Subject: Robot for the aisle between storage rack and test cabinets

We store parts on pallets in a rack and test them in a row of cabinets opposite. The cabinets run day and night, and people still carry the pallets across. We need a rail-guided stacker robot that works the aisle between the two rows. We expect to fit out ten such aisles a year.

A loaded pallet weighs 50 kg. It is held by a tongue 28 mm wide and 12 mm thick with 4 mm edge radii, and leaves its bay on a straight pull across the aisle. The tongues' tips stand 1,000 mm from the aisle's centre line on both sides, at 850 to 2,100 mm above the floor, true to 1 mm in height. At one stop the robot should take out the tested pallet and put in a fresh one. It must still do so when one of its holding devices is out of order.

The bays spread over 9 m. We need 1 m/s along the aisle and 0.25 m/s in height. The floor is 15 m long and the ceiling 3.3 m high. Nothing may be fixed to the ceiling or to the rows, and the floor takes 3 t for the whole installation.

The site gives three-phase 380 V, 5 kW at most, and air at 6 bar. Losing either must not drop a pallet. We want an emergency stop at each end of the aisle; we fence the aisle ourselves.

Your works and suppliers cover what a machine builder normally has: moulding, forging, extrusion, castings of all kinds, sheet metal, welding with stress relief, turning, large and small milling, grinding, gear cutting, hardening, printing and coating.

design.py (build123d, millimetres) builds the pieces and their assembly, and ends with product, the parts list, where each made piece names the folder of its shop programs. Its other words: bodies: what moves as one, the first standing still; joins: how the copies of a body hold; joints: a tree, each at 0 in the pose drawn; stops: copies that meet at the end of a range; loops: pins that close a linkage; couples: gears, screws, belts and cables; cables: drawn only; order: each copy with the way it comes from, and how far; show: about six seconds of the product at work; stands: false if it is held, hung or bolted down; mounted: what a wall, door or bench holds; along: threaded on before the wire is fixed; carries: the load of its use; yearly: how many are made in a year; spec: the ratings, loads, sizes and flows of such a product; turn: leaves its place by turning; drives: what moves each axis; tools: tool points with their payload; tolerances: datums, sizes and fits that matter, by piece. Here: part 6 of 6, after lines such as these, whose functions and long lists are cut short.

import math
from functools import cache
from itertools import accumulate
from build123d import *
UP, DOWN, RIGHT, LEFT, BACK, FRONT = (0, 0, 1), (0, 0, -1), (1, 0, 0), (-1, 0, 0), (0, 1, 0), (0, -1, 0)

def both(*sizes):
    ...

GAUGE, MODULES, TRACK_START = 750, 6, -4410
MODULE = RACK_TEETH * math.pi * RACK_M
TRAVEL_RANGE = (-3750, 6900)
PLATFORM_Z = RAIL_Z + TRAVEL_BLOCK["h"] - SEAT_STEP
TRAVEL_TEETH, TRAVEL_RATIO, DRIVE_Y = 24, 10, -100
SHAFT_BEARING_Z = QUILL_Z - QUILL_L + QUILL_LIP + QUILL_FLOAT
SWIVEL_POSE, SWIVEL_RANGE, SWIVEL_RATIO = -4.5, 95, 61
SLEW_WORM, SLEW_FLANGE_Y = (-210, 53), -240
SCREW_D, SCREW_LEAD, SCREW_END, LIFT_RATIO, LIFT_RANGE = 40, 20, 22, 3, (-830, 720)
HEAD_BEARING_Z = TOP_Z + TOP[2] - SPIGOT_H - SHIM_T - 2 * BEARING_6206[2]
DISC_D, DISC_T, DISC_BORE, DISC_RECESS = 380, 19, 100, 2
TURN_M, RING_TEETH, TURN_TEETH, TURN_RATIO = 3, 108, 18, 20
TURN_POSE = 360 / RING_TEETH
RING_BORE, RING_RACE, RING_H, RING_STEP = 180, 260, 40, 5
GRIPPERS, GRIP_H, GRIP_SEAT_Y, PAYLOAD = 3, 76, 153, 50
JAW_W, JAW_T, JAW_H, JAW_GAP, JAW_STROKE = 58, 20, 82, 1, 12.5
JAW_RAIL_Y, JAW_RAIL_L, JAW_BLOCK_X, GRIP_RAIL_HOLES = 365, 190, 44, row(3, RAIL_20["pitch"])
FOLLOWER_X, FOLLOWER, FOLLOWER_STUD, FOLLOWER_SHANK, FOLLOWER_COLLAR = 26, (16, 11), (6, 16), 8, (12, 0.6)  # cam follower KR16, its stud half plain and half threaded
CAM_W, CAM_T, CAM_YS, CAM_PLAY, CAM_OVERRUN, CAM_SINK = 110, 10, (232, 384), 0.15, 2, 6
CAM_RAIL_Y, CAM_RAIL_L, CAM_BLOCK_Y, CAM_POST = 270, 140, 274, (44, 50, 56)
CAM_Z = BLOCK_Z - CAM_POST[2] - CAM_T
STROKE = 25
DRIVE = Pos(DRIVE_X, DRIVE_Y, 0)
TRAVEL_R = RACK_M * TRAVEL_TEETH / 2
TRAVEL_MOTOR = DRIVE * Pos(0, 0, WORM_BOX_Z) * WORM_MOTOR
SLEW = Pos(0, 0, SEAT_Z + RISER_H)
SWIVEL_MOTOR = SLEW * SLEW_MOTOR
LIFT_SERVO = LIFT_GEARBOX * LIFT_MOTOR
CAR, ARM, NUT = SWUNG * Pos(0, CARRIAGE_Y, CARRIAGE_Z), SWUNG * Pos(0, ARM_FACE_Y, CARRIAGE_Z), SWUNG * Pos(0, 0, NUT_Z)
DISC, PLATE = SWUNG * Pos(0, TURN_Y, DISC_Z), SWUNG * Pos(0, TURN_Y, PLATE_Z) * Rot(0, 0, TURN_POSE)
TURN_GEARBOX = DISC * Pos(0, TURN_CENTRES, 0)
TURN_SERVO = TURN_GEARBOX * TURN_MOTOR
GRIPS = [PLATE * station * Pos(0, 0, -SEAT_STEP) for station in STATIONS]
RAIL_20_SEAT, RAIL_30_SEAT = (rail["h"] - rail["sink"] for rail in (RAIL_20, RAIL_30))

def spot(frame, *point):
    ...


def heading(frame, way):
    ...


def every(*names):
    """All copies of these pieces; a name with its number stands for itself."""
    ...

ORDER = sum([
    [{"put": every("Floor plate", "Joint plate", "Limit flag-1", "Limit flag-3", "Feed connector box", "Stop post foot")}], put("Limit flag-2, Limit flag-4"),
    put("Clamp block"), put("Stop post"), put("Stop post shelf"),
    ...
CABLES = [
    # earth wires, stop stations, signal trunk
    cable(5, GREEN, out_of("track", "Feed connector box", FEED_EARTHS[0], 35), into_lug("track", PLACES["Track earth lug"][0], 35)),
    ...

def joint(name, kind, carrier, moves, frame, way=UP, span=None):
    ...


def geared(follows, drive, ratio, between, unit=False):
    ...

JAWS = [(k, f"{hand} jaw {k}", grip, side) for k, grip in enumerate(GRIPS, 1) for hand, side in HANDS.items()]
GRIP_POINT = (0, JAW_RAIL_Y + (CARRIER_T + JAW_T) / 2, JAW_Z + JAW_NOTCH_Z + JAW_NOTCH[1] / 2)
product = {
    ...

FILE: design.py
    "joints": [
        joint("travel", "slide", "track", "platform", Pos(0, 0, PLATFORM_Z), BACK, TRAVEL_RANGE),
        joint("travel pinion", "hinge", "platform", "travel pinion", DRIVE * Pos(0, 0, SHAFT_BEARING_Z)),
        joint("travel rotor", "hinge", "platform", "travel rotor", TRAVEL_MOTOR),
        joint("swivel", "hinge", "platform", "column", SLEW * Pos(0, 0, SLEW_WORM[1]), UP, [a - SWIVEL_POSE for a in both(SWIVEL_RANGE)]),
        joint("swivel rotor", "hinge", "platform", "swivel rotor", SWIVEL_MOTOR),
        joint("lift", "slide", "column", "carriage", CAR, UP, LIFT_RANGE),
        joint("lift screw", "hinge", "column", "lift screw", Pos(0, 0, HEAD_BEARING_Z)),
        joint("lift rotor", "hinge", "column", "lift rotor", LIFT_SERVO, DOWN),
        joint("turn", "hinge", "carriage", "head", DISC * Pos(0, 0, DISC_T + RING_H / 2), UP),
        joint("turn pinion", "hinge", "carriage", "turn pinion", TURN_GEARBOX),
        joint("turn rotor", "hinge", "carriage", "turn rotor", TURN_SERVO),
        *[joint(f"grip {k}", "slide", "head", f"cam slide {k}", grip * Pos(0, CAM_BLOCK_Y, GRIP_H - RAIL_20_SEAT), BACK, (0, STROKE)) for k, grip in enumerate(GRIPS, 1)],
        *[joint(jaw, "slide", "head", jaw, grip * Pos(side * JAW_BLOCK_X, JAW_RAIL_Y, GRIP_H - RAIL_20_SEAT), (side, 0, 0), (0, JAW_STROKE)) for _, jaw, grip, side in JAWS],
    ],
    "loops": [{"between": [f"cam slide {k}", jaw], "type": "slot", "at": spot(grip, side * FOLLOWER_X, JAW_RAIL_Y, CAM_Z + CAM_T / 2), "axis": list(UP),
               "along": heading(grip, Vector(side * JAW_STROKE, -STROKE).normalized())} for k, jaw, grip, side in JAWS],
    "stops": [{"joint": f"grip {k + 1}", "at": STROKE, "between": [f"Piston rod-{2 * k + 1}", f"Grip cylinder-{2 * k + 1}"]} for k in range(GRIPPERS)],
    "couples": [
        # The pinion runs over all six lengths of the rack; only the one that it stands in is named
        geared("travel pinion", "travel", math.degrees(1 / TRAVEL_R), ["Travel pinion", f"Travel rack-{int((DRIVE_Y - TRACK_START) / MODULE) + 1}"]),
        geared("travel rotor", "travel pinion", TRAVEL_RATIO, ["Travel gearbox input", "Travel gearbox output"], True),
        geared("swivel rotor", "swivel", SWIVEL_RATIO, ["Swivel gearbox input", "Swivel bearing ring"], True),
        geared("lift screw", "lift", -360 / SCREW_LEAD, ["Ball screw", "Ball nut"], True),
        geared("lift rotor", "lift screw", LIFT_RATIO, ["Lift gearbox input", "Lift gearbox output"], True),
        geared("turn pinion", "turn", -RING_TEETH / TURN_TEETH, ["Turn pinion", "Slewing bearing gear ring"]),
        geared("turn rotor", "turn pinion", TURN_RATIO, ["Turn gearbox input", "Turn gearbox output"], True),
    ],
    # Motor torque x ratio x efficiency: worm gearbox 0.8, slewing drive 0.4, planetary stages, screw and ring gear 0.85 to 0.9
    "drives": [
        {"joint": "travel", "by": every("Travel motor", "Travel motor rotor"), "rated": 1060, "peak": 3000, "speed": 1000, "brake": True},
        {"joint": "swivel", "by": every("Swivel motor", "Swivel motor rotor"), "rated": 117, "peak": 350, "speed": 30, "brake": True},
        {"joint": "lift", "by": every("Lift motor", "Lift motor rotor"), "rated": 3800, "peak": 9000, "speed": 250, "brake": True},
        {"joint": "turn", "by": every("Turn motor", "Turn motor rotor"), "rated": 130, "peak": 260, "speed": 90, "brake": True},
        # Two cylinders side by side at 6 bar: 830 N to open and 966 N to shut, which the cam turns into about 870 N at each jaw
        *[{"joint": f"grip {k + 1}", "by": [f"Grip cylinder-{2 * k + 1}", f"Piston rod-{2 * k + 1}"], "rated": 830, "peak": 966, "speed": 80} for k in range(GRIPPERS)],
    ],
    "tools": [{"on": f"Jaw-{2 * k + 1}", "at": spot(grip, *GRIP_POINT), "payload_kg": PAYLOAD} for k, grip in enumerate(GRIPS)],
    "carries": [{"on": [f"Jaw-{2 * k + 1}", f"Jaw-{2 * k + 2}"], "newtons": 490} for k in range(GRIPPERS)],
    "cables": CABLES,
    "order": ORDER,
    "show": [
        {"move": {"travel": -1000, "lift": -400, "swivel": 55, "turn": 36, "grip 1": STROKE}, "seconds": 1.9},
        {"move": {"travel": -1390, "swivel": 94.5, "turn": -TURN_POSE}, "seconds": 1.4},
        {"move": {"grip 1": 0}, "seconds": 0.4},
        {"move": {"travel": -1000, "lift": -370, "swivel": 55, "turn": 36}, "seconds": 1.4},
        {"move": {"lift": -50, "swivel": 15, "turn": -44, "grip 2": STROKE, "grip 3": STROKE}, "seconds": 1.4},
        {"move": {"travel": 0, "lift": 400, "swivel": -40, "turn": -49, "grip 2": 0, "grip 3": 0}, "seconds": 1.9},
        {"move": {"grip 1": STROKE}, "seconds": 0.4},
    ],
    "tolerances": {"together": [["Swivel table", "Column foot"], ["Back bar", "Top plate"]]},  # reamed for their dowels once they are aligned; their programs ream them singly
    "stands": False,
    "mounted": every("Floor plate", "Joint plate", "Trough side", "Limit flag", "Feed connector box", "Fixed chain end", "Stop post foot"),  # the foundation's anchors, levelling shims and grout are left out
    "spec": {"grams": 2_380_000, "volts": 380, "watts": 5000},  # estimated: 830 kg of robot and 1,550 kg of track
}
